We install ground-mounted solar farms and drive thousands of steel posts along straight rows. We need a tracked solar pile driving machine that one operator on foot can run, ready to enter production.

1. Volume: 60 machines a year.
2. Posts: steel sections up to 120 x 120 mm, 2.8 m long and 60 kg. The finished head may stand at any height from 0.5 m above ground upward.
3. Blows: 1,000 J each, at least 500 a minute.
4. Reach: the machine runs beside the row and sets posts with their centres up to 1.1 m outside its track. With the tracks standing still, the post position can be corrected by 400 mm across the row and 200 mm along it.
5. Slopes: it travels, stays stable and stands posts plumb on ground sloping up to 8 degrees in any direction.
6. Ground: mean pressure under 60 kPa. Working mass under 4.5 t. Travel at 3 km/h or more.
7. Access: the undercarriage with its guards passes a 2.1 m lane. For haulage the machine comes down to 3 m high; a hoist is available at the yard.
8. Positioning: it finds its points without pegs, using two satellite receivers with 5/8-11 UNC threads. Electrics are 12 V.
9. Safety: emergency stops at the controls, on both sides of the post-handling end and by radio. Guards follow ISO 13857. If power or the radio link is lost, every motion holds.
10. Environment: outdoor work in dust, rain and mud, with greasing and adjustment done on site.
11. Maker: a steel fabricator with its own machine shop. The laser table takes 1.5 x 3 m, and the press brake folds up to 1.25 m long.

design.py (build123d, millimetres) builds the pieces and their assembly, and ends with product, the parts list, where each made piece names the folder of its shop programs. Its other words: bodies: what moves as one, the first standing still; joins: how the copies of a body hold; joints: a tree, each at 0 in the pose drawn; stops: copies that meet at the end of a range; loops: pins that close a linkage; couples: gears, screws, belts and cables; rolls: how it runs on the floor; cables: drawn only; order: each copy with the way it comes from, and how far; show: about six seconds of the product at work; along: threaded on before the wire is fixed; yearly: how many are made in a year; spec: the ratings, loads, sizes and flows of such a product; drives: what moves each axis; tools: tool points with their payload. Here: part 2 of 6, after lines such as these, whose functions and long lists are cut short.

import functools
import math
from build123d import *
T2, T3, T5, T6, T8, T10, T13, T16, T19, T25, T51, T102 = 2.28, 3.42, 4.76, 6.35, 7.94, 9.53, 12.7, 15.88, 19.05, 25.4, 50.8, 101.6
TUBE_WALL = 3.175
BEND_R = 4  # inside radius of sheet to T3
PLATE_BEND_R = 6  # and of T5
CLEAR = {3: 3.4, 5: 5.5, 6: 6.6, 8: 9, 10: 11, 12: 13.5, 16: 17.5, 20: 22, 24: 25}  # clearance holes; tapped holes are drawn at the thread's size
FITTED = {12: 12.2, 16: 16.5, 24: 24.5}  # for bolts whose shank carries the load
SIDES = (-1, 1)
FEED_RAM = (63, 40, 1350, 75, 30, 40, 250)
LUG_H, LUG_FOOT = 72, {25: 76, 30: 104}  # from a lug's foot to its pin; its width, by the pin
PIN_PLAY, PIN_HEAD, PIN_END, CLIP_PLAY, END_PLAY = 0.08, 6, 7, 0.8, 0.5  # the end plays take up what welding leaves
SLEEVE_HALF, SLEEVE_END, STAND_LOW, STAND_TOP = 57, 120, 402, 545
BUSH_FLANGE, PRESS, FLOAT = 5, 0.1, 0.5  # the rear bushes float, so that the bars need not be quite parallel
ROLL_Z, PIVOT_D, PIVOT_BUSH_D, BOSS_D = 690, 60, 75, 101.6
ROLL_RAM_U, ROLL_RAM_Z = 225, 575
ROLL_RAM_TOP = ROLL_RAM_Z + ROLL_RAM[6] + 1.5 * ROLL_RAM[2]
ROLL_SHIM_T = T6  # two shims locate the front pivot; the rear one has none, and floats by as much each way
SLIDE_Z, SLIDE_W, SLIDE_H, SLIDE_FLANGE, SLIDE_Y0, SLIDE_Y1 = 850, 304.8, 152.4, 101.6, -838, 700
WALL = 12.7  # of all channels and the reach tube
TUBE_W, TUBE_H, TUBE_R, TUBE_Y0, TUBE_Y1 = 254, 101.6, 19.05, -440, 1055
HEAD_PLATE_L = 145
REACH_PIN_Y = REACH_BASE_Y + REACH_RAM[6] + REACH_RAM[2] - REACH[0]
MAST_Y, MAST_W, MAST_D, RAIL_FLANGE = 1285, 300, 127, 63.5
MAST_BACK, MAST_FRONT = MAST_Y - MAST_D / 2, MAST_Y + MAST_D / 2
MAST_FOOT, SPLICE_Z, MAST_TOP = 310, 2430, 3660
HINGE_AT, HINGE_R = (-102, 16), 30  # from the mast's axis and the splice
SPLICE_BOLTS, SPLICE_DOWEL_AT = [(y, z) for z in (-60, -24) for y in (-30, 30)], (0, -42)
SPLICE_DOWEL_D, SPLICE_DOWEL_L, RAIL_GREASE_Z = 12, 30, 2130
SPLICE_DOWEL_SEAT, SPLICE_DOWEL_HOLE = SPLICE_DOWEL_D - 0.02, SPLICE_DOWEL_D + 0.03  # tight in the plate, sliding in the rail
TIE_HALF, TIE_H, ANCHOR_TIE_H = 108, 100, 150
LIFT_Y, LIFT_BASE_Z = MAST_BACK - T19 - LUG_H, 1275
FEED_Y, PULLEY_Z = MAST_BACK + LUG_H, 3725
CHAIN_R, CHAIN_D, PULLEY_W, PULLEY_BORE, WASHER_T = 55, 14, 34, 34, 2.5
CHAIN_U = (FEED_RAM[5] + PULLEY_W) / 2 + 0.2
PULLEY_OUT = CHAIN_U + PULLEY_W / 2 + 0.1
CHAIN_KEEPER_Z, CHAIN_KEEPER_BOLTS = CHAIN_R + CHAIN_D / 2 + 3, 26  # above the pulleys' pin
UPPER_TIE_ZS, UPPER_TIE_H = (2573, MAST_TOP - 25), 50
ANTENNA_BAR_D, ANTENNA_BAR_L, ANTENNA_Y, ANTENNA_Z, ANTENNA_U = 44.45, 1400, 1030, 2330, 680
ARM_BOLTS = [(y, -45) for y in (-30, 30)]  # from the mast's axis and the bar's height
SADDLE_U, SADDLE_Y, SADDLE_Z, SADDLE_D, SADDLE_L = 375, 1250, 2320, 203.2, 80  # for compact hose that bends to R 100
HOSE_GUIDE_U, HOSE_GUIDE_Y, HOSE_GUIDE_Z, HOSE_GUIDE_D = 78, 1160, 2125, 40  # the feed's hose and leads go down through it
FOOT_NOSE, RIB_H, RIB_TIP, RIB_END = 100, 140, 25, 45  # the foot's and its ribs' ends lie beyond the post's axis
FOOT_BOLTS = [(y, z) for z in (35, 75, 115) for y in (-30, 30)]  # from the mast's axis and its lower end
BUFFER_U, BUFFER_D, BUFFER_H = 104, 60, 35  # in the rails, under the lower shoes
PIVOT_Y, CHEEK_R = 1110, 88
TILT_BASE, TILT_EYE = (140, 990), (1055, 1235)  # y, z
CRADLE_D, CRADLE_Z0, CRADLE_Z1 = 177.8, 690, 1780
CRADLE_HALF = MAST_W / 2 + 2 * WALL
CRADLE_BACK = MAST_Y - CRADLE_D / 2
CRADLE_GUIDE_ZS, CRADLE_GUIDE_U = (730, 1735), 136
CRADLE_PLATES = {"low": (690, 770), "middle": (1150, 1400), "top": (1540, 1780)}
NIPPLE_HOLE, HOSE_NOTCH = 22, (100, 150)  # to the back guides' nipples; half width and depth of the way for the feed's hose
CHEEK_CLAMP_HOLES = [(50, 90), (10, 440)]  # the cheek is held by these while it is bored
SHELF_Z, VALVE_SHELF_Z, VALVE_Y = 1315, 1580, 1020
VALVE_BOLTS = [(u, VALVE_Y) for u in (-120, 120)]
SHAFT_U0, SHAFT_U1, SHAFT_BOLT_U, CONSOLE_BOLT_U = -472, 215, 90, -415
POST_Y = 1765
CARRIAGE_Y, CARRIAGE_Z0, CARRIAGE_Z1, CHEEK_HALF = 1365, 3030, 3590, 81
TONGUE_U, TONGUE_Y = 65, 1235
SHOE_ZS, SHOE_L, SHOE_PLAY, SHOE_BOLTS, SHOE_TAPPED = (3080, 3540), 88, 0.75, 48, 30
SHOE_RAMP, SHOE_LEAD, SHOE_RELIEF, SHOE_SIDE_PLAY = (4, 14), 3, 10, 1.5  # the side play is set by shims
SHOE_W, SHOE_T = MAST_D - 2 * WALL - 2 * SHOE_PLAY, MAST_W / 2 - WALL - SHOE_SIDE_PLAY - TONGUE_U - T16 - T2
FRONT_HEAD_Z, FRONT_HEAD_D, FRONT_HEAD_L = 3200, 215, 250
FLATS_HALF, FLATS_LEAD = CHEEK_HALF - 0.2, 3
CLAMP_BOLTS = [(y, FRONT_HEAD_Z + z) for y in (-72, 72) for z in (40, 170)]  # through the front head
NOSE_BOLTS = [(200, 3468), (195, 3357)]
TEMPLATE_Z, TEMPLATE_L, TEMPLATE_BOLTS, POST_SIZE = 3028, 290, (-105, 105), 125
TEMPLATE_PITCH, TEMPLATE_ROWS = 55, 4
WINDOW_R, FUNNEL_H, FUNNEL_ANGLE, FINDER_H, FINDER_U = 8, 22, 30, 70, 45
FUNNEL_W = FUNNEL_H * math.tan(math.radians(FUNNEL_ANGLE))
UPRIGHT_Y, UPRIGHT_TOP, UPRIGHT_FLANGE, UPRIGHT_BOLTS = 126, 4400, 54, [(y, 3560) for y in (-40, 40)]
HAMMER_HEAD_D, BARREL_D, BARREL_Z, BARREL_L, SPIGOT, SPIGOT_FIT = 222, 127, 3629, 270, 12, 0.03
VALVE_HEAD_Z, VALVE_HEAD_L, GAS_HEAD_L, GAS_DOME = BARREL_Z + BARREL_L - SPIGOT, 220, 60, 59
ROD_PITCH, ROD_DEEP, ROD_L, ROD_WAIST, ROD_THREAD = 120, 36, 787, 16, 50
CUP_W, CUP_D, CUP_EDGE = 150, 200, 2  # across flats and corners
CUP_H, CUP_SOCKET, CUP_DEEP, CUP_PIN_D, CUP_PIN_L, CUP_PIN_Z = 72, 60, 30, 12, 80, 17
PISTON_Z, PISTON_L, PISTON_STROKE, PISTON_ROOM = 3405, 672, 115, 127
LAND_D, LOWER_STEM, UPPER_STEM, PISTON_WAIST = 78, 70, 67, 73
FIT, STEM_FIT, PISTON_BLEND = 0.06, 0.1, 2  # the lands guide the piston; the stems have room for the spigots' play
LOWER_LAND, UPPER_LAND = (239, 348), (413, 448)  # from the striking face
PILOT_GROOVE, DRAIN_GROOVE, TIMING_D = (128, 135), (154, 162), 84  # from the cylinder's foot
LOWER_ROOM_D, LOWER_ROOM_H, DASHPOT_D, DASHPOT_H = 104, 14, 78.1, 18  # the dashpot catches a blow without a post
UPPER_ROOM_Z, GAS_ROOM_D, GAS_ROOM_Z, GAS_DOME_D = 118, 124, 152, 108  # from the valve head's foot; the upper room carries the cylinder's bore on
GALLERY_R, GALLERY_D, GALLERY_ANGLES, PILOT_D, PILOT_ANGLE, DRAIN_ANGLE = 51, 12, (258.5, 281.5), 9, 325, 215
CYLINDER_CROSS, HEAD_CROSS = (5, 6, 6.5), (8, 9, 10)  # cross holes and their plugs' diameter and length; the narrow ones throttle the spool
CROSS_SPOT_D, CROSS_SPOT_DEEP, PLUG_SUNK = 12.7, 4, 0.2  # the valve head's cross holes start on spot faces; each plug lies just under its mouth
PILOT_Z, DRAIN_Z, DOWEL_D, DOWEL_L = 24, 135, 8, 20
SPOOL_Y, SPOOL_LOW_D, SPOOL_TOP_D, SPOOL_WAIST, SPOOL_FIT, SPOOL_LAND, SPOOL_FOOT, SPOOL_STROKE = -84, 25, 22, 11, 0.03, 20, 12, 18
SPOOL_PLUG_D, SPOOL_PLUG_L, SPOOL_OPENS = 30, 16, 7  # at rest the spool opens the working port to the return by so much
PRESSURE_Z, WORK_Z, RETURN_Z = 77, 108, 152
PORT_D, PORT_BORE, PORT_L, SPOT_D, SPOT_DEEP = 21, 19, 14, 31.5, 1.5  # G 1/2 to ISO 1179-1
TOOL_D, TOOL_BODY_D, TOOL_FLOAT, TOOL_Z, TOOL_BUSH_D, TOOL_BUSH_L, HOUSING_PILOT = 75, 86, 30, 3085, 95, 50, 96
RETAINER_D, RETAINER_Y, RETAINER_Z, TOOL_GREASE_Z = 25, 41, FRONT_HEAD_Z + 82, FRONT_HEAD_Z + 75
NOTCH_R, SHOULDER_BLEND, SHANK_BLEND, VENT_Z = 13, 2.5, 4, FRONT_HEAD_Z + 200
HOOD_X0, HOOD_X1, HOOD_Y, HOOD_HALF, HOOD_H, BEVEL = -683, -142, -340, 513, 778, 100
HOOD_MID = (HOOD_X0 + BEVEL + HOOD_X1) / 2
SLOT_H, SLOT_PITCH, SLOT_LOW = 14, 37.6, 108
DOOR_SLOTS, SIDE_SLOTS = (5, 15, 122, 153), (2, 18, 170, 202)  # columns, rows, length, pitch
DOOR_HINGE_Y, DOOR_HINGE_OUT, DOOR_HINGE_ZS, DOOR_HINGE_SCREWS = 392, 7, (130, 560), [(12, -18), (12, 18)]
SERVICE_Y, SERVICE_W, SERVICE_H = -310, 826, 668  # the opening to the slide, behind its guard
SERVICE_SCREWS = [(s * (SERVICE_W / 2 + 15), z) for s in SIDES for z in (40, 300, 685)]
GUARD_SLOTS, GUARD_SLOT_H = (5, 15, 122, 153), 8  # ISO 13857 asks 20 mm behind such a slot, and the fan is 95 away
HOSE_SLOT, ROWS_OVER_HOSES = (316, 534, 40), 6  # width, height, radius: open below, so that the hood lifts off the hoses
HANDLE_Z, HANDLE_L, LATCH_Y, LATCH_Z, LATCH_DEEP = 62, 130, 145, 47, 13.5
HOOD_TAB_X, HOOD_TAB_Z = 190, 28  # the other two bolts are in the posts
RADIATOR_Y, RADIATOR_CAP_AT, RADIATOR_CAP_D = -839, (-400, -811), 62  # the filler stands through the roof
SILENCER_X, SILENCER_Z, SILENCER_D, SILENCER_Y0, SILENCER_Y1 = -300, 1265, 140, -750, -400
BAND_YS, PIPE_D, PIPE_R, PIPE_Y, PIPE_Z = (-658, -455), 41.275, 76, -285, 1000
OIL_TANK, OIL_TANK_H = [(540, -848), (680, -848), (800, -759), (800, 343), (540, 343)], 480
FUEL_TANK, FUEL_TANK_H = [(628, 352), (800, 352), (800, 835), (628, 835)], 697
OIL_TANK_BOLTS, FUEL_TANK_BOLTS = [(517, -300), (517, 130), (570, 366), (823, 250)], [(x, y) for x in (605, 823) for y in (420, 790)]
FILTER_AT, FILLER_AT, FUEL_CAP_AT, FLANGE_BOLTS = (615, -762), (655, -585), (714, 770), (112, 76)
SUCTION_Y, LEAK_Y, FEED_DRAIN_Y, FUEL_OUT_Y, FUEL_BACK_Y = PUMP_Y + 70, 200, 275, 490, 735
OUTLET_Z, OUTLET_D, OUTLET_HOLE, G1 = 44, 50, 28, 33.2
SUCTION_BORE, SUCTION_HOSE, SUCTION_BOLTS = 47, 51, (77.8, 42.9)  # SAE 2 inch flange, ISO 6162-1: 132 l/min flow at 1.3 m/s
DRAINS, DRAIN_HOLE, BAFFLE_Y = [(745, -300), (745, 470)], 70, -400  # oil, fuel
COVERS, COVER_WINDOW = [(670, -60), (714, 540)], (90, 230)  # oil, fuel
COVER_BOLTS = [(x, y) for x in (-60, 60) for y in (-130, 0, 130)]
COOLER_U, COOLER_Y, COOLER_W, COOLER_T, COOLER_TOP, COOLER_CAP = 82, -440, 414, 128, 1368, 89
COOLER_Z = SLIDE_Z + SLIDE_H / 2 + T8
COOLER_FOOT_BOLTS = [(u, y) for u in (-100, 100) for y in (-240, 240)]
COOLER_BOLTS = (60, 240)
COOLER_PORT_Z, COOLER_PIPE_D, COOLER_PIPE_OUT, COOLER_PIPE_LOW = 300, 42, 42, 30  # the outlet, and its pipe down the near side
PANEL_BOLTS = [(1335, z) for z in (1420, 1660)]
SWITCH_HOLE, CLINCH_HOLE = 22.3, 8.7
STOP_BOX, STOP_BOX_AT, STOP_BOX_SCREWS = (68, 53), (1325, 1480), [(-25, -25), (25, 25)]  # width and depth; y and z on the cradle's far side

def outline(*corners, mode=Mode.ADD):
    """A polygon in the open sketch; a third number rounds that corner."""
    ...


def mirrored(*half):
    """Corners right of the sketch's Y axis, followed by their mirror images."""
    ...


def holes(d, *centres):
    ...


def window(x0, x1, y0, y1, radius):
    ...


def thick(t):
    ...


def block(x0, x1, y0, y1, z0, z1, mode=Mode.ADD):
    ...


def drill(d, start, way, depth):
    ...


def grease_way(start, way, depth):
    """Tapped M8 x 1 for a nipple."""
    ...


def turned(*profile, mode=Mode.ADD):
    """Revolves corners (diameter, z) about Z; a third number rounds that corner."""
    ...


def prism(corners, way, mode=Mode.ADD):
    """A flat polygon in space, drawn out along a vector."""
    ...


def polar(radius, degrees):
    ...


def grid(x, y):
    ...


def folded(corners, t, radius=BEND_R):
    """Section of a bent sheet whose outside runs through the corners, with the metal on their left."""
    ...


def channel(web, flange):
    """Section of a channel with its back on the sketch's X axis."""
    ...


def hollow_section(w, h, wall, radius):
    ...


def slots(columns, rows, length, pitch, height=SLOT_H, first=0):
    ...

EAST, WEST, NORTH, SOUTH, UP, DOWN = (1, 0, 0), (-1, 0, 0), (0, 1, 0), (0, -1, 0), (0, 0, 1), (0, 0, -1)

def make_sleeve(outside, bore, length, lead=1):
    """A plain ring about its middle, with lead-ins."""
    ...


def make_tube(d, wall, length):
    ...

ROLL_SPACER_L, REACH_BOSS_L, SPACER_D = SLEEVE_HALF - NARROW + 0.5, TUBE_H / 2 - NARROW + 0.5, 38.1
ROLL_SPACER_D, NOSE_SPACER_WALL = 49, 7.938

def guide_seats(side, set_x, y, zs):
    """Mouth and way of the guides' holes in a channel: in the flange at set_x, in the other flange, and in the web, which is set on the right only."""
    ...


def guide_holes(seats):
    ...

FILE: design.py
def make_yoke(wings):
    """Holds the two slide channels over the roll axis."""
    half, floor, ram = SLIDE_W / 2, SLIDE_Z - SLIDE_H / 2 - ROLL_Z, ROLL_RAM_TOP - ROLL_Z
    if wings:
        arm = [(half + 34, floor - 25, 30), (half + 34, ram - 42, 8), (ROLL_RAM_U + 32, ram - 30, 28), (ROLL_RAM_U + 32, ram + 32, 30), (half, ram + 32)]
    else:
        arm = [(half + 16, floor - 25, 20), (half + 16, floor + 50), (half, floor + 60)]
    with BuildPart() as plate:
        with BuildSketch():
            outline(*mirrored((42, -72, 50), *arm, (half, floor)))
            holes(BOSS_D + 0.4, (0, 0))
            if wings:
                holes(25, *[(s * ROLL_RAM_U, ram) for s in SIDES])
        thick(T19)
    return plate.part


def make_front_yoke():
    return make_yoke(True)


def make_rear_yoke():
    return make_yoke(False)


ROLL_BOSS_L = 2 * (SLEEVE_HALF - ROLL_SHIM_T - END_PLAY - BUSH_FLANGE)


def make_roll_boss():
    return make_sleeve(BOSS_D, PIVOT_BUSH_D, ROLL_BOSS_L)


def make_roll_shim():
    # Its thickness is picked to suit the welded stands and yokes; the middle one is drawn
    with BuildPart() as shim:
        with BuildSketch():
            Circle(PIVOT_BUSH_D / 2 + 8)
            holes(PIVOT_D + 0.5, (0, 0))
        thick(ROLL_SHIM_T)
    return shim.part


def make_tail_plate():
    with BuildPart() as plate:
        with BuildSketch():
            RectangleRounded(SLIDE_W, SLIDE_H, 6)
        thick(T13)
    return plate.part


def make_cooler_base():
    with BuildPart() as plate:
        with BuildSketch():
            RectangleRounded(SLIDE_W, COOLER_W + 110, 15)
            holes(CLEAR[10], *COOLER_FOOT_BOLTS)
        thick(T8)
    return plate.part


def make_cooler_side():
    top = COOLER_TOP - COOLER_Z - T3
    with BuildPart() as plate:
        with BuildSketch():
            outline(*mirrored((COOLER_T / 2, 0), (COOLER_T / 2, top, BEND_R)))
            holes(CLEAR[8], *[(15, z) for z in COOLER_BOLTS])
            holes(COOLER_PIPE_D + 4, (15, COOLER_PORT_Z))
        thick(T5)
    return plate.part


def make_cooler_cap():
    half = COOLER_T / 2 + T3
    with BuildPart() as cap:
        extrude(folded([(half, -COOLER_CAP), (half, 0), (-half, 0), (-half, -COOLER_CAP)], T3), COOLER_W / 2 + T5, UP, both=True)
        drill(SWITCH_HOLE, (0, 0, 0), SOUTH, T3)  # the beacon's pole
    return cap.part


# ---------------------------------------------------------------- reach tube and cradle

def make_reach_tube():
    with BuildPart() as tube:
        with BuildSketch():
            hollow_section(TUBE_W, TUBE_H, WALL, TUBE_R)
        extrude(amount=TUBE_Y1 - TUBE_Y0)
        drill(SPACER_D, (0, TUBE_H / 2, REACH_PIN_Y - TUBE_Y0), SOUTH, TUBE_H)
    return tube.part


def make_head_plate():
    start = -HEAD_PLATE_L
    with BuildPart() as plate:
        with BuildSketch():
            outline((start, -TUBE_H / 2 + 5), (0, -72), (0, 72), (start, TUBE_H / 2 - 5))
            Circle(72)
            holes(BOSS_D + 0.4, (0, 0))
        thick(T19)
    return plate.part


TILT_BOSS_L = 110
TILT_BOSS_U = CRADLE_HALF - BUSH_FLANGE - END_PLAY - TILT_BOSS_L / 2


def make_tilt_boss():
    with BuildPart() as boss:
        add(make_sleeve(BOSS_D, PIVOT_D, TILT_BOSS_L))
        drill(FITTED[16], (BOSS_D / 2, 0, SHAFT_BOLT_U - TILT_BOSS_U), WEST, BOSS_D)
    return boss.part


def make_tilt_anchor():
    foot = SLIDE_Z + TUBE_H / 2 - TILT_BASE[1]
    with BuildPart() as plate:
        with BuildSketch():
            outline((-62, foot), (48, foot), (40, 0), (-40, 10))
            Circle(42.2)
            holes(35, (0, 0))
        thick(T19)
    return plate.part


def make_tilt_shaft():
    d = PIVOT_D - PIN_PLAY
    with BuildPart() as shaft:
        turned((0, SHAFT_U0), (d - 4, SHAFT_U0), (d, SHAFT_U0 + 2), (d, SHAFT_U1 - 2), (d - 4, SHAFT_U1), (0, SHAFT_U1))
        for d, u in ((FITTED[16], -SHAFT_BOLT_U), (FITTED[16], SHAFT_BOLT_U), (FITTED[12], CONSOLE_BOLT_U)):
            drill(d, (PIVOT_D / 2, 0, u), WEST, PIVOT_D)
    return shaft.part


def cradle_guide_seats(side):
    return guide_seats(side, side * CRADLE_D / 2, CRADLE_HALF - CRADLE_GUIDE_U, [z - CRADLE_Z0 for z in CRADLE_GUIDE_ZS])


def make_cradle_channel(side):
    """Its front flange lies at +side X. The guides in front and at +U are the ones that are set."""
    with BuildPart() as bar:
        with BuildSketch():
            channel(CRADLE_D, RAIL_FLANGE)
        extrude(amount=CRADLE_Z1 - CRADLE_Z0)
        guide_holes(cradle_guide_seats(side))
        if side < 0:
            for y, z in PANEL_BOLTS:
                drill(8, (MAST_Y - y, 0, z - CRADLE_Z0), NORTH, WALL)
        else:
            for y, z in STOP_BOX_SCREWS:
                drill(5, (STOP_BOX_AT[0] + y - MAST_Y, 0, STOP_BOX_AT[1] + z - CRADLE_Z0), NORTH, WALL)
    return bar.part


def make_left_cradle_channel():
    return make_cradle_channel(-1)


def make_right_cradle_channel():
    return make_cradle_channel(1)


def make_cradle_cheek():
    with BuildPart() as plate:
        with BuildSketch():
            outline((0, -CHEEK_R), (150, -60, 20), (195, 200, 100), (195, 520, 20), (-40, 520, 20), (-40, 400, 100), (35, 170, 100), (0, 60))
            Circle(CHEEK_R)
            holes(PIVOT_BUSH_D, (0, 0))
            holes(CLEAR[8], *CHEEK_CLAMP_HOLES)
        thick(T25)
        grease_way((-CHEEK_R, 0, 0), EAST, CHEEK_R)
    return plate.part


def make_cradle_plate(which):
    z0, z1 = CRADLE_PLATES[which]
    x, y, (notch, deep) = CRADLE_HALF - 15, (z1 - z0) / 2, HOSE_NOTCH
    with BuildPart() as plate:
        with BuildSketch():
            outline(*mirrored((x, -y, 8), (x, y, 8), *([(notch, y, 20), (notch, y - deep, 30)] if which == "top" else [])))
            for z in CRADLE_GUIDE_ZS:
                if z0 < z < z1:
                    holes(NIPPLE_HOLE, *[(s * CRADLE_GUIDE_U, z - z0 - y) for s in SIDES])
        thick(T16)
    return plate.part


def make_low_cradle_plate():
    return make_cradle_plate("low")


def make_middle_cradle_plate():
    return make_cradle_plate("middle")


def make_top_cradle_plate():
    return make_cradle_plate("top")


PLATE_BACK = CRADLE_BACK - T16


def make_cradle_lug():
    """About the tilt cylinder's eye; the lift cylinder stands on its second pin."""
    back, low, top = PLATE_BACK - TILT_EYE[0], CRADLE_PLATES["middle"][0] + 15 - TILT_EYE[1], SHELF_Z - TILT_EYE[1]
    with BuildPart() as plate:
        with BuildSketch():
            outline((-42, -25, 30), (back, low), (back, top), (15, top), (-42, 25, 30))
            holes(35, (0, 0))
            holes(30, (LIFT_Y - TILT_EYE[0], LIFT_BASE_Z - TILT_EYE[1]))
        thick(T19)
    return plate.part


def shelf_outline(half, back):
    """A shelf on the cradle's back plate, round the lift cylinder and its ports."""
    outline(*mirrored((half, back - PLATE_BACK, 12), (half, 0), (48, 0), (48, LIFT_Y - 56 - PLATE_BACK, 12)))


def make_cradle_shelf():
    with BuildPart() as plate:
        with BuildSketch():
            shelf_outline(CRADLE_HALF, 1052)
        thick(T25)
    return plate.part


def make_valve_shelf():
    with BuildPart() as plate:
        with BuildSketch():
            shelf_outline(CRADLE_HALF - 25, VALVE_Y - 45)
            holes(CLEAR[12], *[(u, y - PLATE_BACK) for u, y in VALVE_BOLTS])
        thick(T13)
    return plate.part


# ---------------------------------------------------------------- mast

def make_lower_rail():
    with BuildPart() as rail:
        with BuildSketch():
            channel(MAST_D, RAIL_FLANGE)
        extrude(amount=SPLICE_Z - MAST_FOOT)
        for y, z in SPLICE_BOLTS:
            drill(12, (y, 0, SPLICE_Z + z - MAST_FOOT), NORTH, WALL)
        drill(SPLICE_DOWEL_HOLE, (SPLICE_DOWEL_AT[0], 0, SPLICE_Z + SPLICE_DOWEL_AT[1] - MAST_FOOT), NORTH, WALL)
        drill(8, (0, 0, RAIL_GREASE_Z - MAST_FOOT), NORTH, WALL)  # M8 x 1: the shoes are greased as they pass
        for y, z in ARM_BOLTS:
            drill(12, (y, 0, ANTENNA_Z + z - MAST_FOOT), NORTH, WALL)
        for y, z in FOOT_BOLTS:
            drill(12, (y, 0, z), NORTH, WALL)
    return rail.part


def make_upper_rail():
    with BuildPart() as rail:
        with BuildSketch():
            channel(MAST_D, RAIL_FLANGE)
        extrude(amount=MAST_TOP - SPLICE_Z)
    return rail.part


def make_lower_tie():
    with BuildPart() as plate:
        with BuildSketch():
            RectangleRounded(2 * TIE_HALF, TIE_H, 5)
        thick(T13)
    return plate.part


def make_anchor_tie():
    """It carries the lugs of the feed or the lift cylinder."""
    with BuildPart() as plate:
        with BuildSketch():
            RectangleRounded(2 * TIE_HALF, ANCHOR_TIE_H, 5)
        thick(T19)
    return plate.part


def make_upper_tie():
    with BuildPart() as plate:
        with BuildSketch():
            RectangleRounded(MAST_W - 20, UPPER_TIE_H, 5)
        thick(T13)
    return plate.part


def make_splice_plate():
    """The knuckle, welded to the upper rail. Hinge pin and dowel keep the rails in line, and the bolts draw the lower one against it."""
    # For shipping the hammer is lowered, bolts and dowels come out, and a hoist lays the upper mast back on the hinge pins; that is no working axis
    with BuildPart() as plate:
        with BuildSketch():
            outline((-60, -80, 15), (55, -80, 15), (88, -15, 40), (55, 80, 15), (-60, 80, 15), (-135, 52, 30), (-135, -12, 30))
            holes(CLEAR[12], *SPLICE_BOLTS)
            holes(SPLICE_DOWEL_SEAT, SPLICE_DOWEL_AT)
            holes(25, HINGE_AT)
        thick(T19)
    return plate.part


def make_hinge_lug():
    """On the lower rail's back, in the splice plate's coordinates."""
    back, (y, z) = -MAST_D / 2, HINGE_AT
    with BuildPart() as plate:
        with BuildSketch():
            outline((back, -72), (back, -2), (y + 20, z), (y - 24, z - 18))
            with Locations(HINGE_AT):
                Circle(HINGE_R)
            holes(25, HINGE_AT)
        thick(T19)
    return plate.part


def make_mast_head():
    back = -MAST_D / 2 - T13
    with BuildPart() as plate:
        with BuildSketch():
            outline(*mirrored((MAST_W / 2, back, 5), (MAST_W / 2, MAST_D / 2, 5), (80, MAST_D / 2), (80, back + 20, 8)))
        thick(T19)
    return plate.part


def make_mast_foot():
    """It reaches out as a fork that guides the post. Pressed on the ground, its tip lifts the far track with 14.7 kN."""
    post = POST_Y - MAST_Y
    with BuildPart() as plate:
        with BuildSketch():
            outline(*mirrored((MAST_W / 2, -MAST_D / 2), (MAST_W / 2, post + RIB_END), (TIE_HALF, post + FOOT_NOSE, 12), (90, post + FOOT_NOSE),
                              (POST_SIZE / 2, post + 55), (POST_SIZE / 2, post - POST_SIZE / 2, 8)))
            holes(10, *[(s * BUFFER_U, 0) for s in SIDES])
        thick(T19)
    return plate.part


def make_foot_rib():
    """From the mast's axis and lower end. It is tacked to the foot's edge while bolted to the rail, so that the pair fits its own mast;
    the foot goes on for good once the mast stands in the cradle."""
    back, tip = -MAST_D / 2, POST_Y + RIB_END - MAST_Y
    with BuildPart() as plate:
        with BuildSketch():
            outline((back, -T19), (tip, -T19), (tip, RIB_TIP, 10), (MAST_D / 2 + 25, RIB_H, 30), (back, RIB_H, 15))
            holes(CLEAR[12], *FOOT_BOLTS)
        thick(T13)
    return plate.part


def make_mast_anchor_plate():
    """About the feed cylinder, which it steadies."""
    with BuildPart() as plate:
        with BuildSketch():
            outline(*mirrored((58, -LUG_H), (58, -38), (51, -28), (51, 22, 5), (20, 22), (14, -51, 5)))
            holes(FEED_RAM[3] + 1, (0, 0))
            holes(CLEAR[12], *[(s * CHAIN_U, -CHAIN_R) for s in SIDES])
        thick(T19)
    return plate.part


def make_pulley():
    tread, z = 2 * CHAIN_R - CHAIN_D, PULLEY_W / 2
    with BuildPart() as pulley:
        half = [(PULLEY_BORE, z - 1), (PULLEY_BORE + 2, z), (tread + 18, z), (tread + 20, z - 1), (tread + 20, z - 5), (tread, z - 5)]
        turned(*half, *[(d, -h) for d, h in half[::-1]])
    return pulley.part


def make_chain_keeper():
    """It lies close over both pulleys, so that a slack chain cannot climb a flange."""
    with BuildPart() as plate:
        with BuildSketch():
            RectangleRounded(2 * PULLEY_OUT + 4, 50, 8)
            holes(CLEAR[8], *[(0, s * CHAIN_KEEPER_BOLTS / 2) for s in SIDES])
        thick(T8)
    return plate.part


def make_hose_guide():
    """On the back of the anchor plate's tie."""
    half, tie = HOSE_GUIDE_D / 2 + 10, MAST_BACK - T13 - HOSE_GUIDE_Y
    with BuildPart() as plate:
        with BuildSketch():
            outline(*mirrored((half, 0), (half, tie)))
            Circle(half)
            holes(HOSE_GUIDE_D, (0, 0))
        thick(T6)
    return plate.part


def make_hose_arm():
    reach = SADDLE_U - T6 - MAST_W / 2
    with BuildPart() as plate:
        with BuildSketch():
            outline((0, -245), (reach, -55), (reach, 40), (0, -110))
        thick(T10)
    return plate.part


def make_hose_saddle():
    return make_tube(SADDLE_D, TUBE_WALL, SADDLE_L)


def make_saddle_disc():
    with BuildPart() as plate:
        with BuildSketch():
            Circle(SADDLE_D / 2 + 25)
            holes(10, (15 - SADDLE_D / 2, 0))  # drain
        thick(T6)
    return plate.part


def make_antenna_bar():
    with BuildPart() as tube:
        add(make_tube(ANTENNA_BAR_D, TUBE_WALL, ANTENNA_BAR_L))
        for side in SIDES:
            drill(CLEAR[12], (0, ANTENNA_BAR_D / 2, side * ANTENNA_U), SOUTH, ANTENNA_BAR_D)
    return tube.part


def make_antenna_arm():
    mast = MAST_Y - ANTENNA_Y
    with BuildPart() as plate:
        with BuildSketch():
            outline((-36, -36, 25), (mast - 70, -75, 40), (mast + 55, -75, 10), (mast + 55, -15, 10), (mast - 150, 0), (20, 36, 30), (-36, 36, 25))
            holes(ANTENNA_BAR_D + 0.35, (0, 0))
            holes(CLEAR[12], *[(mast + y, z) for y, z in ARM_BOLTS])
        thick(T8)
    return plate.part


# ---------------------------------------------------------------- carriage

def make_cheek():
    """Y from the post's axis, Z from the ground."""
    back, low = CARRIAGE_Y - POST_Y, TEMPLATE_Z - 18
    with BuildPart() as plate:
        with BuildSketch():
            outline((back, 3230), (-280, 3230, 60), (-173, 3165, 60), (-173, low, 10), (160, low, 10), (160, 3215, 60), (232, 3325, 30), (232, 3390, 20), (212, 3412, 15), (240, 3445, 20), (240, 3500, 25),
                    (190, 3560, 30), (190, 3735, 22), (UPRIGHT_Y + 12, 3735, 22), (UPRIGHT_Y + 12, CARRIAGE_Z1, 6), (back, CARRIAGE_Z1))
            holes(CLEAR[24], *CLAMP_BOLTS)
            holes(CLEAR[20], *NOSE_BOLTS)
            holes(22, (164, 3705))  # lifting eye
            holes(12, *UPRIGHT_BOLTS)
            holes(SPOOL_PLUG_D, (RETAINER_Y, RETAINER_Z))  # plugged; the tool's retainer pin comes out through it
            holes(CLEAR[12], *[(y, TEMPLATE_Z + k * TEMPLATE_PITCH) for y in TEMPLATE_BOLTS for k in range(TEMPLATE_ROWS)])  # the upper ones take other templates
        thick(T19)
    return plate.part


def make_carriage_plate():
    with BuildPart() as plate:
        with BuildSketch():
            Rectangle(2 * CHEEK_HALF, CARRIAGE_Z1 - CARRIAGE_Z0)
        thick(T25)
    return plate.part


def make_tongue():
    back, front = TONGUE_Y - MAST_Y, CARRIAGE_Y - MAST_Y
    with BuildPart() as plate:
        with BuildSketch():
            outline((back, CARRIAGE_Z0, 10), (front, CARRIAGE_Z0), (front, CARRIAGE_Z1), (back, CARRIAGE_Z1, 10))
            holes(CLEAR[10], *[(0, z + s * SHOE_BOLTS / 2) for z in SHOE_ZS for s in SIDES])
        thick(T16)
    return plate.part


def make_shoe():
    """From the face that bears on its shim; all its leading edges are ramped, and its long ones relieved for the channel's roots."""
    x, y = SHOE_W / 2, SHOE_L / 2
    with BuildPart() as shoe:
        with BuildSketch():
            outline(*mirrored((x - SHOE_RAMP[0], -y), (x, SHOE_RAMP[1] - y), (x, y - SHOE_RAMP[1]), (x - SHOE_RAMP[0], y)))
        extrude(amount=-SHOE_T)
        for side in SIDES:
            prism([(-x, side * y, -SHOE_T), (-x, side * (y - SHOE_LEAD), -SHOE_T), (-x, side * y, SHOE_LEAD - SHOE_T)], (SHOE_W, 0, 0), Mode.SUBTRACT)
            block(*sorted((side * (x - SHOE_RELIEF), side * x)), -y, y, -SHOE_T, SHOE_RELIEF - SHOE_T, Mode.SUBTRACT)
            drill(10, (0, side * SHOE_BOLTS / 2, 0), DOWN, SHOE_TAPPED)
    return shoe.part


def make_shoe_shim():
    # Its thickness is picked to suit the welded mast, and again as the shoes wear; the middle one is drawn
    with BuildPart() as shim:
        with BuildSketch():
            RectangleRounded(SHOE_W - 10, SHOE_L - 4, 4)
            holes(CLEAR[10], *[(0, s * SHOE_BOLTS / 2) for s in SIDES])
        thick(T2)
    return shim.part


def make_carriage_anchor_plate():
    front = CARRIAGE_Y - FEED_Y - CHAIN_R
    with BuildPart() as plate:
        with BuildSketch():
            outline(*mirrored((56, -15, 8), (56, front)))
            holes(CLEAR[12], *[(s * CHAIN_U, 0) for s in SIDES])
        thick(T19)
    return plate.part


def make_nose_spacer():
    return make_tube(SPACER_D, NOSE_SPACER_WALL, 2 * CHEEK_HALF)


def make_template():
    """A funnel leads the post's head into the window, which like the fork takes a post of 120 x 120."""
    with BuildPart() as plate:
        with BuildSketch():
            Rectangle(2 * CHEEK_HALF, TEMPLATE_L)
            RectangleRounded(POST_SIZE, POST_SIZE, WINDOW_R, mode=Mode.SUBTRACT)
        thick(T25)
        chamfer(plate.faces().sort_by(Axis.Z)[0].inner_wires()[0].edges(), FUNNEL_W, FUNNEL_H, reference=plate.faces().sort_by(Axis.Z)[0])
        for side in SIDES:
            for y in TEMPLATE_BOLTS:
                drill(12, (side * CHEEK_HALF, y, 0), (-side, 0, 0), 22)
    return plate.part


def make_post_finder():
    """Under the template, Y from the post's axis: its slope runs on into the funnel."""
    mouth = POST_SIZE / 2 + FUNNEL_W
    with BuildPart() as plate:
        with BuildSketch():
            outline((mouth, 0), (mouth + FINDER_H * FUNNEL_W / FUNNEL_H, -FINDER_H, 8), (TEMPLATE_L / 2 - 8, -FINDER_H, 8), (TEMPLATE_L / 2 - 8, 0))
        thick(T13)
    return plate.part


UPRIGHT_HALF, UPRIGHT_WEB, UPRIGHT_FOOT = CHEEK_HALF + T19 + T5, UPRIGHT_Y + T5, CARRIAGE_Z1 + 5


def make_upright():
    """A channel that stands on the cheeks by two gussets; Y from the post's axis."""
    half, web, edge = UPRIGHT_HALF, UPRIGHT_WEB, UPRIGHT_WEB - UPRIGHT_FLANGE
    with BuildPart() as upright:
        extrude(Pos(0, 0, UPRIGHT_FOOT) * folded([(half, edge), (half, web), (-half, web), (-half, edge)], T5, PLATE_BEND_R), UPRIGHT_TOP - UPRIGHT_FOOT, UP)
        for k in range(6):  # settings of a height receiver
            drill(CLEAR[8], (-half, web - 36, UPRIGHT_TOP - 40 - 50 * k), EAST, 2 * half)
    return upright.part


def make_upright_gusset():
    low, edge = UPRIGHT_BOLTS[0][1] - 22, UPRIGHT_WEB - UPRIGHT_FLANGE
    with BuildPart() as plate:
        with BuildSketch():
            outline((-62, low), (62, low), (95, UPRIGHT_FOOT), (edge, UPRIGHT_FOOT), (edge, 3835), (-103, UPRIGHT_FOOT))
            holes(CLEAR[12], *UPRIGHT_BOLTS)
        thick(T5)
    return plate.part


def make_upright_lip():
    with BuildPart() as plate:
        with BuildSketch():
            outline(*mirrored((CHEEK_HALF + 10, 0), (CHEEK_HALF + 10, 55, 10)))
        thick(T5)
    return plate.part


# ---------------------------------------------------------------- hammer; each piece from its lower end

TIE_RODS = grid(ROD_PITCH, ROD_PITCH)
UPPER_BUSH_Z = PISTON_Z - TOOL_FLOAT - TOOL_BUSH_L - FRONT_HEAD_Z  # the hanging tool still fills it


def make_front_head():
    d, length, seat, pilot, relief = FRONT_HEAD_D, FRONT_HEAD_L, TOOL_BUSH_D, HOUSING_PILOT, UPPER_BUSH_Z + TOOL_BUSH_L
    with BuildPart() as head:
        turned((seat + 2, 0), (d - 2, 0), (d, 1), (d, length - 1), (d - 2, length), (pilot + 2, length), (pilot, length - 1), (pilot, relief + 2), (seat, relief),
               (seat, UPPER_BUSH_Z), (TOOL_D + 3, UPPER_BUSH_Z), (TOOL_D + 3, TOOL_BUSH_L), (seat, TOOL_BUSH_L), (seat, 1))
        for side in SIDES:  # flats for the cheeks
            block(*sorted((side * FLATS_HALF, side * d)), -d, d, 0, length, Mode.SUBTRACT)
            prism([(side * FLATS_HALF, -d, 0), (side * (FLATS_HALF - FLATS_LEAD), -d, 0), (side * FLATS_HALF, -d, FLATS_LEAD)], (0, 2 * d, 0), Mode.SUBTRACT)
        for y, z in CLAMP_BOLTS:
            drill(FITTED[24], (CHEEK_HALF, y, z - FRONT_HEAD_Z), WEST, 2 * CHEEK_HALF)
        for x, y in TIE_RODS:
            drill(20, (x, y, length), DOWN, ROD_DEEP + 8)
        drill(RETAINER_D, (CHEEK_HALF, RETAINER_Y, RETAINER_Z - FRONT_HEAD_Z), WEST, 2 * CHEEK_HALF)
        grease_way((0, -d / 2, TOOL_GREASE_Z - FRONT_HEAD_Z), NORTH, d / 2)
        drill(12, (0, -d / 2, VENT_Z - FRONT_HEAD_Z), NORTH, 16)  # the room under the piston breathes through a filter
        drill(10.2, (0, -d / 2, VENT_Z - FRONT_HEAD_Z), NORTH, d / 2)
    return head.part


def make_tool_bush():
    return make_sleeve(TOOL_BUSH_D + PRESS, TOOL_D + 0.5, TOOL_BUSH_L, SHOULDER_BLEND)


HOUSING_L = BARREL_Z - FRONT_HEAD_Z - FRONT_HEAD_L
SEAL_W, SEAL_H, SEAL_GROOVE, UPPER_SEAL_Z, GAS_SEAL_Z = 5, 6, 6.5, 126, 138  # U-packings 70 x 80 x 6 and 67 x 77 x 6
WIPER_Z, LOWER_SEAL_Z, BUFFER_SEAL_Z = 93, 104, 115
RELIEF_GROOVE, RELIEF_D, RELIEF_WAY_R, RELIEF_WAY_D = (127, 132), 90, 46.5, 5
O_RING_GROOVE, O_RING_Z = BARREL_D - 4.8, 6  # O-rings 120 x 3
FACE_RING, FACE_GROOVE, FACE_DEEP = 14, (13.5, 18.5), 1.6  # O-rings 14 x 2
GALLERIES = [polar(GALLERY_R, angle) for angle in GALLERY_ANGLES]
PILOT_WAYS = [(PILOT_ANGLE, sum(PILOT_GROOVE) / 2, PILOT_Z), (DRAIN_ANGLE, sum(DRAIN_GROOVE) / 2, DRAIN_Z)]  # angle; heights in the cylinder and the valve head
SPOOL_STEP_Z = SPOOL_PLUG_L + SPOOL_FOOT + SPOOL_LAND + SPOOL_STROKE
SPOOL_RUN_L, SPOOL_BORE_L = 130, RETURN_Z + PORT_D / 2 + 1  # ground as far as the spool runs, drilled on to the return port
PORT_ENDS = {PRESSURE_Z: GALLERY_D / 2 - GALLERY_R, WORK_Z: -UPPER_STEM / 2, RETURN_Z: SPOOL_Y}  # to the galleries, the upper room and the spool


def inner_groove(bore, floor, low, high):
    turned((bore, low), (floor, low), (floor, high), (bore, high), mode=Mode.SUBTRACT)

def seal_groove(stem, z):
    inner_groove(stem, stem + 2 * SEAL_W, z, z + SEAL_GROOVE)


def o_ring_groove(z):
    turned((O_RING_GROOVE, z - 2), (BARREL_D, z - 2), (BARREL_D, z + 2), (O_RING_GROOVE, z + 2), mode=Mode.SUBTRACT)


def cylinder_cross_hole(angle, z):
    """Through a pilot gallery into its timing groove: mouth, way, length, and how far its plug is sunk."""
    return Vector(*polar(BARREL_D / 2, angle), z), Vector(*polar(-1, angle)), (BARREL_D - LAND_D) / 2, PLUG_SUNK


def head_cross_hole(angle, z):
    """Through the spool's bore to a pilot gallery; it lies aslant in the round, and its mouth is the floor of a spot face."""
    spool, gallery = Vector(0, SPOOL_Y, z), Vector(*polar(GALLERY_R, angle), z)
    way = (gallery - spool).normalized()
    back = SPOOL_Y * way.Y + math.sqrt((HAMMER_HEAD_D / 2) ** 2 - (SPOOL_Y * way.X) ** 2) - CROSS_SPOT_DEEP
    return spool - way * back, way, back + (gallery - spool).length, PLUG_SUNK


def cross_hole(sizes, mouth, way, length, sunk):
    hole, plug, plug_length = sizes
    drill(plug, mouth, way, sunk + plug_length)
    drill(hole, mouth, way, length)


def make_seal_housing():
    """From its shoulder on the front head. The guide lies on the oil side; a groove under it leads the dashpot's peaks back to the supply."""
    pilot, top, floor, free = HOUSING_PILOT - SPIGOT_FIT, HOUSING_L + SPIGOT, HOUSING_L - DASHPOT_H, LOWER_STEM + 4
    with BuildPart() as housing:
        turned((free + 2, -20), (pilot - 2, -20), (pilot, -19), (pilot, 0), (146, 0), (146, top), (BARREL_D + 2, top), (BARREL_D, top - 1), (BARREL_D, HOUSING_L),
               (DASHPOT_D + 1, HOUSING_L), (DASHPOT_D, HOUSING_L - 0.5), (DASHPOT_D, floor), (LOWER_STEM, floor), (LOWER_STEM, WIPER_Z - 3), (free, WIPER_Z - 5), (free, -19))
        for z in (WIPER_Z, LOWER_SEAL_Z, BUFFER_SEAL_Z):
            seal_groove(LOWER_STEM, z)
        inner_groove(LOWER_STEM, RELIEF_D, *RELIEF_GROOVE)
        drill(RELIEF_WAY_D, (0, -RELIEF_WAY_R, HOUSING_L), DOWN, HOUSING_L - RELIEF_GROOVE[0])
    return housing.part


def make_hammer_cylinder():
    d, top = BARREL_D - SPIGOT_FIT, BARREL_L
    with BuildPart() as barrel:
        turned((LOWER_ROOM_D, 0), (d - 2, 0), (d, 1), (d, top - 1), (d - 2, top), (LAND_D + 2, top), (LAND_D, top - 1), (LAND_D, LOWER_ROOM_H), (LOWER_ROOM_D, LOWER_ROOM_H))
        o_ring_groove(O_RING_Z)
        o_ring_groove(top - O_RING_Z)
        for low, high in (PILOT_GROOVE, DRAIN_GROOVE):
            inner_groove(LAND_D, TIMING_D, low, high)
        for x, y in GALLERIES:  # pressure to the lower land
            drill(GALLERY_D, (x, y, 0), UP, top)
            drill(FACE_GROOVE[1], (x, y, top), DOWN, FACE_DEEP)
        for angle, z, _ in PILOT_WAYS:
            drill(PILOT_D, (*polar(GALLERY_R, angle), top), DOWN, top - z + 5)
            cross_hole(CYLINDER_CROSS, *cylinder_cross_hole(angle, z))
        with BuildSketch(Plane.XY.offset(top)), Locations([polar(GALLERY_R, angle) for angle, _, _ in PILOT_WAYS]):
            Circle(FACE_GROOVE[1] / 2)
            Circle(FACE_GROOVE[0] / 2, mode=Mode.SUBTRACT)
        extrude(amount=-FACE_DEEP, mode=Mode.SUBTRACT)
        drill(DOWEL_D, (0, GALLERY_R, top), DOWN, DOWEL_L / 2 + 4)
    return barrel.part


def make_valve_head():
    d, top, face = HAMMER_HEAD_D, VALVE_HEAD_L, -HAMMER_HEAD_D / 2
    with BuildPart() as head:
        turned((BARREL_D + 2, 0), (d - 12, 0), (d, 6), (d, top - 2), (d - 4, top), (BARREL_D + 2, top), (BARREL_D, top - 1), (BARREL_D, top - SPIGOT), (GAS_ROOM_D, top - SPIGOT), (GAS_ROOM_D, GAS_ROOM_Z),
               (UPPER_STEM, GAS_ROOM_Z), (UPPER_STEM, UPPER_ROOM_Z + 1), (UPPER_STEM + 2, UPPER_ROOM_Z), (LAND_D, UPPER_ROOM_Z), (LAND_D, SPIGOT + 1), (LAND_D + 2, SPIGOT), (BARREL_D, SPIGOT), (BARREL_D, 1))
        for z in (UPPER_SEAL_Z, GAS_SEAL_Z):
            seal_groove(UPPER_STEM, z)
        for x, y in TIE_RODS:
            drill(CLEAR[20], (x, y, 0), UP, top)
        for bore, depth in ((SPOOL_PLUG_D, SPOOL_PLUG_L + 5), (SPOOL_LOW_D, SPOOL_STEP_Z), (SPOOL_TOP_D, SPOOL_RUN_L), (SPOOL_TOP_D - 0.5, SPOOL_BORE_L)):
            drill(bore, (0, SPOOL_Y, 0), UP, depth)
        for z, end in PORT_ENDS.items():
            drill(SPOT_D, (0, face, z), NORTH, SPOT_DEEP)
            drill(PORT_D, (0, face, z), NORTH, SPOT_DEEP + PORT_L + 3)
            drill(PORT_BORE, (0, face, z), NORTH, end - face)
        for x, y in GALLERIES:
            drill(GALLERY_D, (x, y, SPIGOT), UP, PRESSURE_Z + 10 - SPIGOT)
        for angle, _, z in PILOT_WAYS:
            drill(PILOT_D + 2, (*polar(GALLERY_R, angle), SPIGOT), UP, z + 6 - SPIGOT)
            mouth, way, length, sunk = head_cross_hole(angle, z)
            drill(CROSS_SPOT_D, mouth, -way, CROSS_SPOT_D)
            cross_hole(HEAD_CROSS, mouth, way, length, sunk)
        drill(DOWEL_D + 0.2, (0, GALLERY_R, SPIGOT), UP, DOWEL_L / 2 + 4)
    return head.part


def make_gas_head():
    """From its shoulder on the valve head."""
    d, top, pilot, roof = HAMMER_HEAD_D, GAS_HEAD_L + GAS_DOME, BARREL_D - SPIGOT_FIT, PISTON_Z + PISTON_L + PISTON_ROOM - VALVE_HEAD_Z - VALVE_HEAD_L
    with BuildPart() as head:
        turned((GAS_DOME_D, 0.2 - SPIGOT), (pilot - 2, 0.2 - SPIGOT), (pilot, 1.2 - SPIGOT), (pilot, 0), (d - 4, 0), (d, 2), (d, GAS_HEAD_L - 8), (d - 16, GAS_HEAD_L), (120, GAS_HEAD_L), (120, top - 12), (96, top),
               (0, top), (0, roof), (GAS_DOME_D, roof))
        o_ring_groove(-O_RING_Z)
        for x, y in TIE_RODS:
            drill(CLEAR[20], (x, y, 0), UP, GAS_HEAD_L)
        drill(12, (0, 0, top), DOWN, 18)  # charging valve
        drill(10.2, (0, 0, top), DOWN, top)
    return head.part


def make_piston():
    low, land, high, blend = LOWER_STEM - STEM_FIT, LAND_D - FIT, UPPER_STEM - STEM_FIT, PISTON_BLEND
    with BuildPart() as piston:
        turned((0, 0), (low - 4, 0), (low, 6), (low, LOWER_LAND[0], blend), (land, LOWER_LAND[0]), (land, LOWER_LAND[1]), (PISTON_WAIST, LOWER_LAND[1], blend), (PISTON_WAIST, UPPER_LAND[0], blend),
               (land, UPPER_LAND[0]), (land, UPPER_LAND[1]), (high, UPPER_LAND[1], blend), (high, PISTON_L - 6), (high - 4, PISTON_L), (0, PISTON_L))
        for z in (LOWER_LAND[0] + 25, LOWER_LAND[0] + 50):  # pressure-balancing grooves
            turned((land - 3, z), (LAND_D, z), (LAND_D, z + 3), (land - 3, z + 3), mode=Mode.SUBTRACT)
    return piston.part


def make_spool():
    """Pressure between its unequal lands holds it down on its plug; pilot oil under the larger one lifts it."""
    low, high, top = SPOOL_LOW_D - SPOOL_FIT, SPOOL_TOP_D - SPOOL_FIT, WORK_Z + PORT_BORE / 2 - SPOOL_OPENS - SPOOL_PLUG_L
    with BuildPart() as spool:
        turned((0, 0), (18, 0), (19, 0.5), (19, SPOOL_FOOT), (low, SPOOL_FOOT), (low, SPOOL_FOOT + SPOOL_LAND), (SPOOL_WAIST, SPOOL_FOOT + SPOOL_LAND), (SPOOL_WAIST, top - SPOOL_LAND),
               (high, top - SPOOL_LAND), (high, top - 0.3), (high - 0.6, top), (0, top))
    return spool.part


NOTCH_TOP = RETAINER_Z - 0.55 - TOOL_Z  # centres of the notch's round ends
NOTCH_LOW = NOTCH_TOP - TOOL_FLOAT - 2


def make_tool():
    """The hammer's weight bears on its shoulder; lifted, it hangs on the retainer pin by a flat with round ends."""
    top, shoulder, shank = PISTON_Z - TOOL_FLOAT - TOOL_Z, FRONT_HEAD_Z - TOOL_FLOAT - TOOL_Z, CUP_SOCKET + PRESS
    with BuildPart() as tool:
        turned((0, 0), (shank - 3, 0), (shank, 1.5), (shank, CUP_DEEP, SHANK_BLEND), (TOOL_BODY_D, CUP_DEEP), (TOOL_BODY_D, shoulder), (TOOL_D, shoulder, SHOULDER_BLEND),
               (TOOL_D, top - 4), (TOOL_D - 8, top), (0, top))
        with BuildSketch(Plane.YZ), Locations((RETAINER_Y, (NOTCH_TOP + NOTCH_LOW) / 2)):
            SlotCenterToCenter(NOTCH_TOP - NOTCH_LOW, 2 * NOTCH_R, rotation=90)
        extrude(amount=TOOL_D, both=True, mode=Mode.SUBTRACT)
        drill(CUP_PIN_D, (TOOL_D, 0, CUP_PIN_Z), WEST, 2 * TOOL_D)
    return tool.part


def make_retainer_pin():
    d, half = RETAINER_D - 0.1, CHEEK_HALF - 0.5
    with BuildPart() as pin:
        turned((0, -half), (d - 3, -half), (d, 1.5 - half), (d, half - 1.5), (d - 3, half), (0, half))
    return pin.part


def make_driving_cup():
    """A square anvil that covers all of the template's window. The cup pin and the tool's flat keep it square to the post."""
    boss, floor, half = CUP_PIN_L + 10, CUP_H - CUP_DEEP, CUP_W / 2
    with BuildPart() as cup:
        turned((0, 0), (CUP_D - 2 * CUP_EDGE, 0), (CUP_D, CUP_EDGE), (CUP_D, 36), (boss, 48), (boss, CUP_H), (CUP_SOCKET + 2 * SHANK_BLEND + 1, CUP_H), (CUP_SOCKET, CUP_H - SHANK_BLEND - 0.5), (CUP_SOCKET, floor), (0, floor))
        for plane in (Plane.XZ, Plane.YZ):
            with BuildSketch(plane):
                outline(*mirrored((half - CUP_EDGE, 0), (half, CUP_EDGE), (half, CUP_H)))
            extrude(amount=CUP_D, both=True, mode=Mode.INTERSECT)
        drill(CUP_PIN_D, (boss, 0, floor + CUP_PIN_Z), WEST, 2 * boss)
    return cup.part


# ---------------------------------------------------------------- hood and tanks

DOOR_HALF, DOOR_H, BEVEL_W = HOOD_HALF - BEVEL, HOOD_H - BEVEL, BEVEL * math.sqrt(2)
BAND_SPAN = 70


def hose_slot(more=0):
    """Corners of the far side's slot, wider by more all round."""
    w, h, radius = HOSE_SLOT
    return mirrored((w / 2 + more, 0), (w / 2 + more, h + more, radius + more))


# A side is screwed down by the outer ends of its top slots while its edges are broken
SIDE_SLOT_ENDS = [(s * ((SIDE_SLOTS[2] + SIDE_SLOTS[3]) / 2 - 3), SLOT_LOW + (SIDE_SLOTS[1] - 1) * SLOT_PITCH) for s in SIDES]


def make_hood_side(for_hoses):
    half = HOOD_X1 - HOOD_MID
    with BuildPart() as panel:
        with BuildSketch():
            outline((-half, 0), (half + T2, 0), (half + T2, HOOD_H + T2, BEND_R + T2), (-half, HOOD_H + T2))
            slots(*SIDE_SLOTS, first=(SIDE_SLOTS[1] - ROWS_OVER_HOSES) * for_hoses)
            holes(CLEAR[8], (HOOD_TAB_X, HOOD_TAB_Z))
            if for_hoses:
                outline(*hose_slot(), mode=Mode.SUBTRACT)
        thick(T2)
    return panel.part


def make_near_hood_side():
    return make_hood_side(False)


def make_far_hood_side():
    return make_hood_side(True)


def make_hood_roof():
    """Roof and front wall; X as in the machine, Y up, Z from the hood's middle towards -Y."""
    front, top = HOOD_X1 + T2, HOOD_H + T2
    with BuildPart() as roof:
        extrude(folded([(front, 0), (front, top), (HOOD_X0 + BEVEL, top)], T2), HOOD_HALF, UP, both=True)
        middle = HOOD_Y - SERVICE_Y
        block(HOOD_X1, front, 0, SERVICE_H, middle - SERVICE_W / 2, middle + SERVICE_W / 2, Mode.SUBTRACT)
        for y, z in SERVICE_SCREWS:
            drill(CLINCH_HOLE, (front, z, middle - y), WEST, T2)
        drill(PIPE_D + 16, (SILENCER_X, top, HOOD_Y - PIPE_Y), SOUTH, T2)
        drill(RADIATOR_CAP_D + 8, (RADIATOR_CAP_AT[0], top, HOOD_Y - RADIATOR_CAP_AT[1]), SOUTH, T2)
        for y in BAND_YS:
            drill(CLEAR[10], (SILENCER_X, top, HOOD_Y - y), SOUTH, T2)
    return roof.part


def make_engine_guard():
    """It keeps hands from fan, belt and manifold; the suction and fuel hoses pass under its corner."""
    half, top, notch = SERVICE_W / 2 + 28, SERVICE_H + 30, SUCTION_Y - SERVICE_Y
    with BuildPart() as panel:
        with BuildSketch():
            outline((-half, 2, 4), (notch - 42, 2), (notch - 42, 92, 30), (notch + 42, 92, 30), (notch + 42, 26), (notch + 72, 26, 8), (notch + 72, 2), (half, 2, 4), (half, top, 4), (-half, top, 4))
            slots(*GUARD_SLOTS, GUARD_SLOT_H)
            holes(CLEAR[6], *SERVICE_SCREWS)
        thick(T2)
    return panel.part


def make_hood_post():
    with BuildPart() as strip:
        with BuildSketch():
            outline((0, 0), (BEVEL_W, 0), (BEVEL_W, HOOD_H), (0, DOOR_H))
            holes(CLEAR[8], (BEVEL_W / 2, HOOD_TAB_Z))
        thick(T2)
    return strip.part


def make_hood_rail():
    with BuildPart() as strip:
        with BuildSketch():
            outline(*mirrored((DOOR_HALF, 0), (HOOD_HALF, BEVEL_W)))
        thick(T2)
    return strip.part


DOOR_FRAME_HOLES = [(-DOOR_HINGE_Y - y, height + z) for height in DOOR_HINGE_ZS for y, z in DOOR_HINGE_SCREWS]


def make_door_frame():
    with BuildPart() as frame:
        with BuildSketch():
            outline(*mirrored((DOOR_HALF, 0), (DOOR_HALF, DOOR_H)))
            window(33 - DOOR_HALF, DOOR_HALF - 33, 20, DOOR_H - 24, 10)
            holes(6, *DOOR_FRAME_HOLES)
        thick(T6)
    return frame.part


def make_hood_door():
    with BuildPart() as door:
        with BuildSketch():
            outline((2 - DOOR_HINGE_Y, 2, 4), (DOOR_HALF - 1, 2, 4), (DOOR_HALF - 1, DOOR_H - 1, 4), (2 - DOOR_HINGE_Y, DOOR_H - 1, 4))
            slots(*DOOR_SLOTS)
            holes(CLEAR[6], *[(s * HANDLE_L / 2, HANDLE_Z) for s in SIDES])
            holes(SWITCH_HOLE, (LATCH_Y, LATCH_Z))
        thick(T2)
    return door.part


PIPE_PATH = [(0, 0, 0), (0, 0, SILENCER_Z - PIPE_Z), (0, SILENCER_Y1 - 35 - PIPE_Y, SILENCER_Z - PIPE_Z)]


def make_exhaust_pipe():
    with BuildPart() as pipe:
        with BuildLine() as path:
            FilletPolyline(*PIPE_PATH, radius=PIPE_R)
        with BuildSketch():
            Circle(PIPE_D / 2)
            holes(PIPE_D - 2 * TUBE_WALL, (0, 0))
        sweep(path=path.line)
    return pipe.part


def make_tank_wall(corners, height, *outlet_ys, suction=False):
    """X and Y as in the machine."""
    with BuildPart() as wall:
        extrude(folded(corners, T3), height, UP)
        for y in outlet_ys:
            drill(OUTLET_HOLE, (corners[0][0], y, OUTLET_Z), EAST, T3)
        if suction:
            drill(SUCTION_BORE + 3, (corners[0][0], SUCTION_Y, OUTLET_Z), EAST, T3)
    return wall.part


OIL_SEAM = (OIL_TANK[2][0], OIL_TANK[2][1] + 70)


def make_oil_tank_front():
    return make_tank_wall([(OIL_TANK[4][0], OIL_TANK[4][1] - T3), *OIL_TANK[:3], OIL_SEAM], OIL_TANK_H, LEAK_Y, FEED_DRAIN_Y, suction=True)


def make_oil_tank_back():
    return make_tank_wall([OIL_SEAM, *OIL_TANK[3:]], OIL_TANK_H)


def make_fuel_tank_front():
    return make_tank_wall([(FUEL_TANK[3][0], FUEL_TANK[3][1] - T3), *FUEL_TANK[:2]], FUEL_TANK_H, FUEL_OUT_Y, FUEL_BACK_Y)


def make_fuel_tank_back():
    return make_tank_wall([(FUEL_TANK[1][0], FUEL_TANK[1][1] + T3), *FUEL_TANK[2:]], FUEL_TANK_H)


def make_tank_floor(corners, bolts, drain):
    with BuildPart() as plate:
        with BuildSketch():
            outline(*corners)
            for x, y in bolts:  # feet
                with Locations((x + 10 * (x < corners[0][0]) - 10 * (x > corners[2][0]), y - 10 * (y > corners[-1][1]))):
                    RectangleRounded(60, 60, 8)
            holes(CLEAR[12], *bolts)
            holes(OUTLET_HOLE, drain)
        thick(T6)
    return plate.part


def make_oil_tank_floor():
    return make_tank_floor(OIL_TANK, OIL_TANK_BOLTS, DRAINS[0])


def make_fuel_tank_floor():
    return make_tank_floor(FUEL_TANK, FUEL_TANK_BOLTS, DRAINS[1])


def make_tank_lid(corners, cover, openings):
    with BuildPart() as plate:
        with BuildSketch():
            outline(*[(*c, BEND_R + T3) for c in corners])
            for (x, y), span in openings:
                holes(span - 32, (x, y))
                holes(8, *[(x + s * span / 2, y) for s in SIDES])
            with Locations(cover):
                RectangleRounded(*COVER_WINDOW, 20, mode=Mode.SUBTRACT)
                holes(8, *COVER_BOLTS)
        thick(T8)
    return plate.part


def make_oil_tank_lid():
    return make_tank_lid(OIL_TANK, COVERS[0], [(FILTER_AT, FLANGE_BOLTS[0]), (FILLER_AT, FLANGE_BOLTS[1])])


def make_fuel_tank_lid():
    return make_tank_lid(FUEL_TANK, COVERS[1], [(FUEL_CAP_AT, FLANGE_BOLTS[1])])


def make_tank_cover():
    # Over the opening by which a tank is cleaned; it is bedded on a bead of sealant, which is not drawn
    with BuildPart() as plate:
        with BuildSketch():
            RectangleRounded(COVER_WINDOW[0] + 56, COVER_WINDOW[1] + 56, 12)
            holes(CLEAR[8], *COVER_BOLTS)
        thick(T6)
    return plate.part
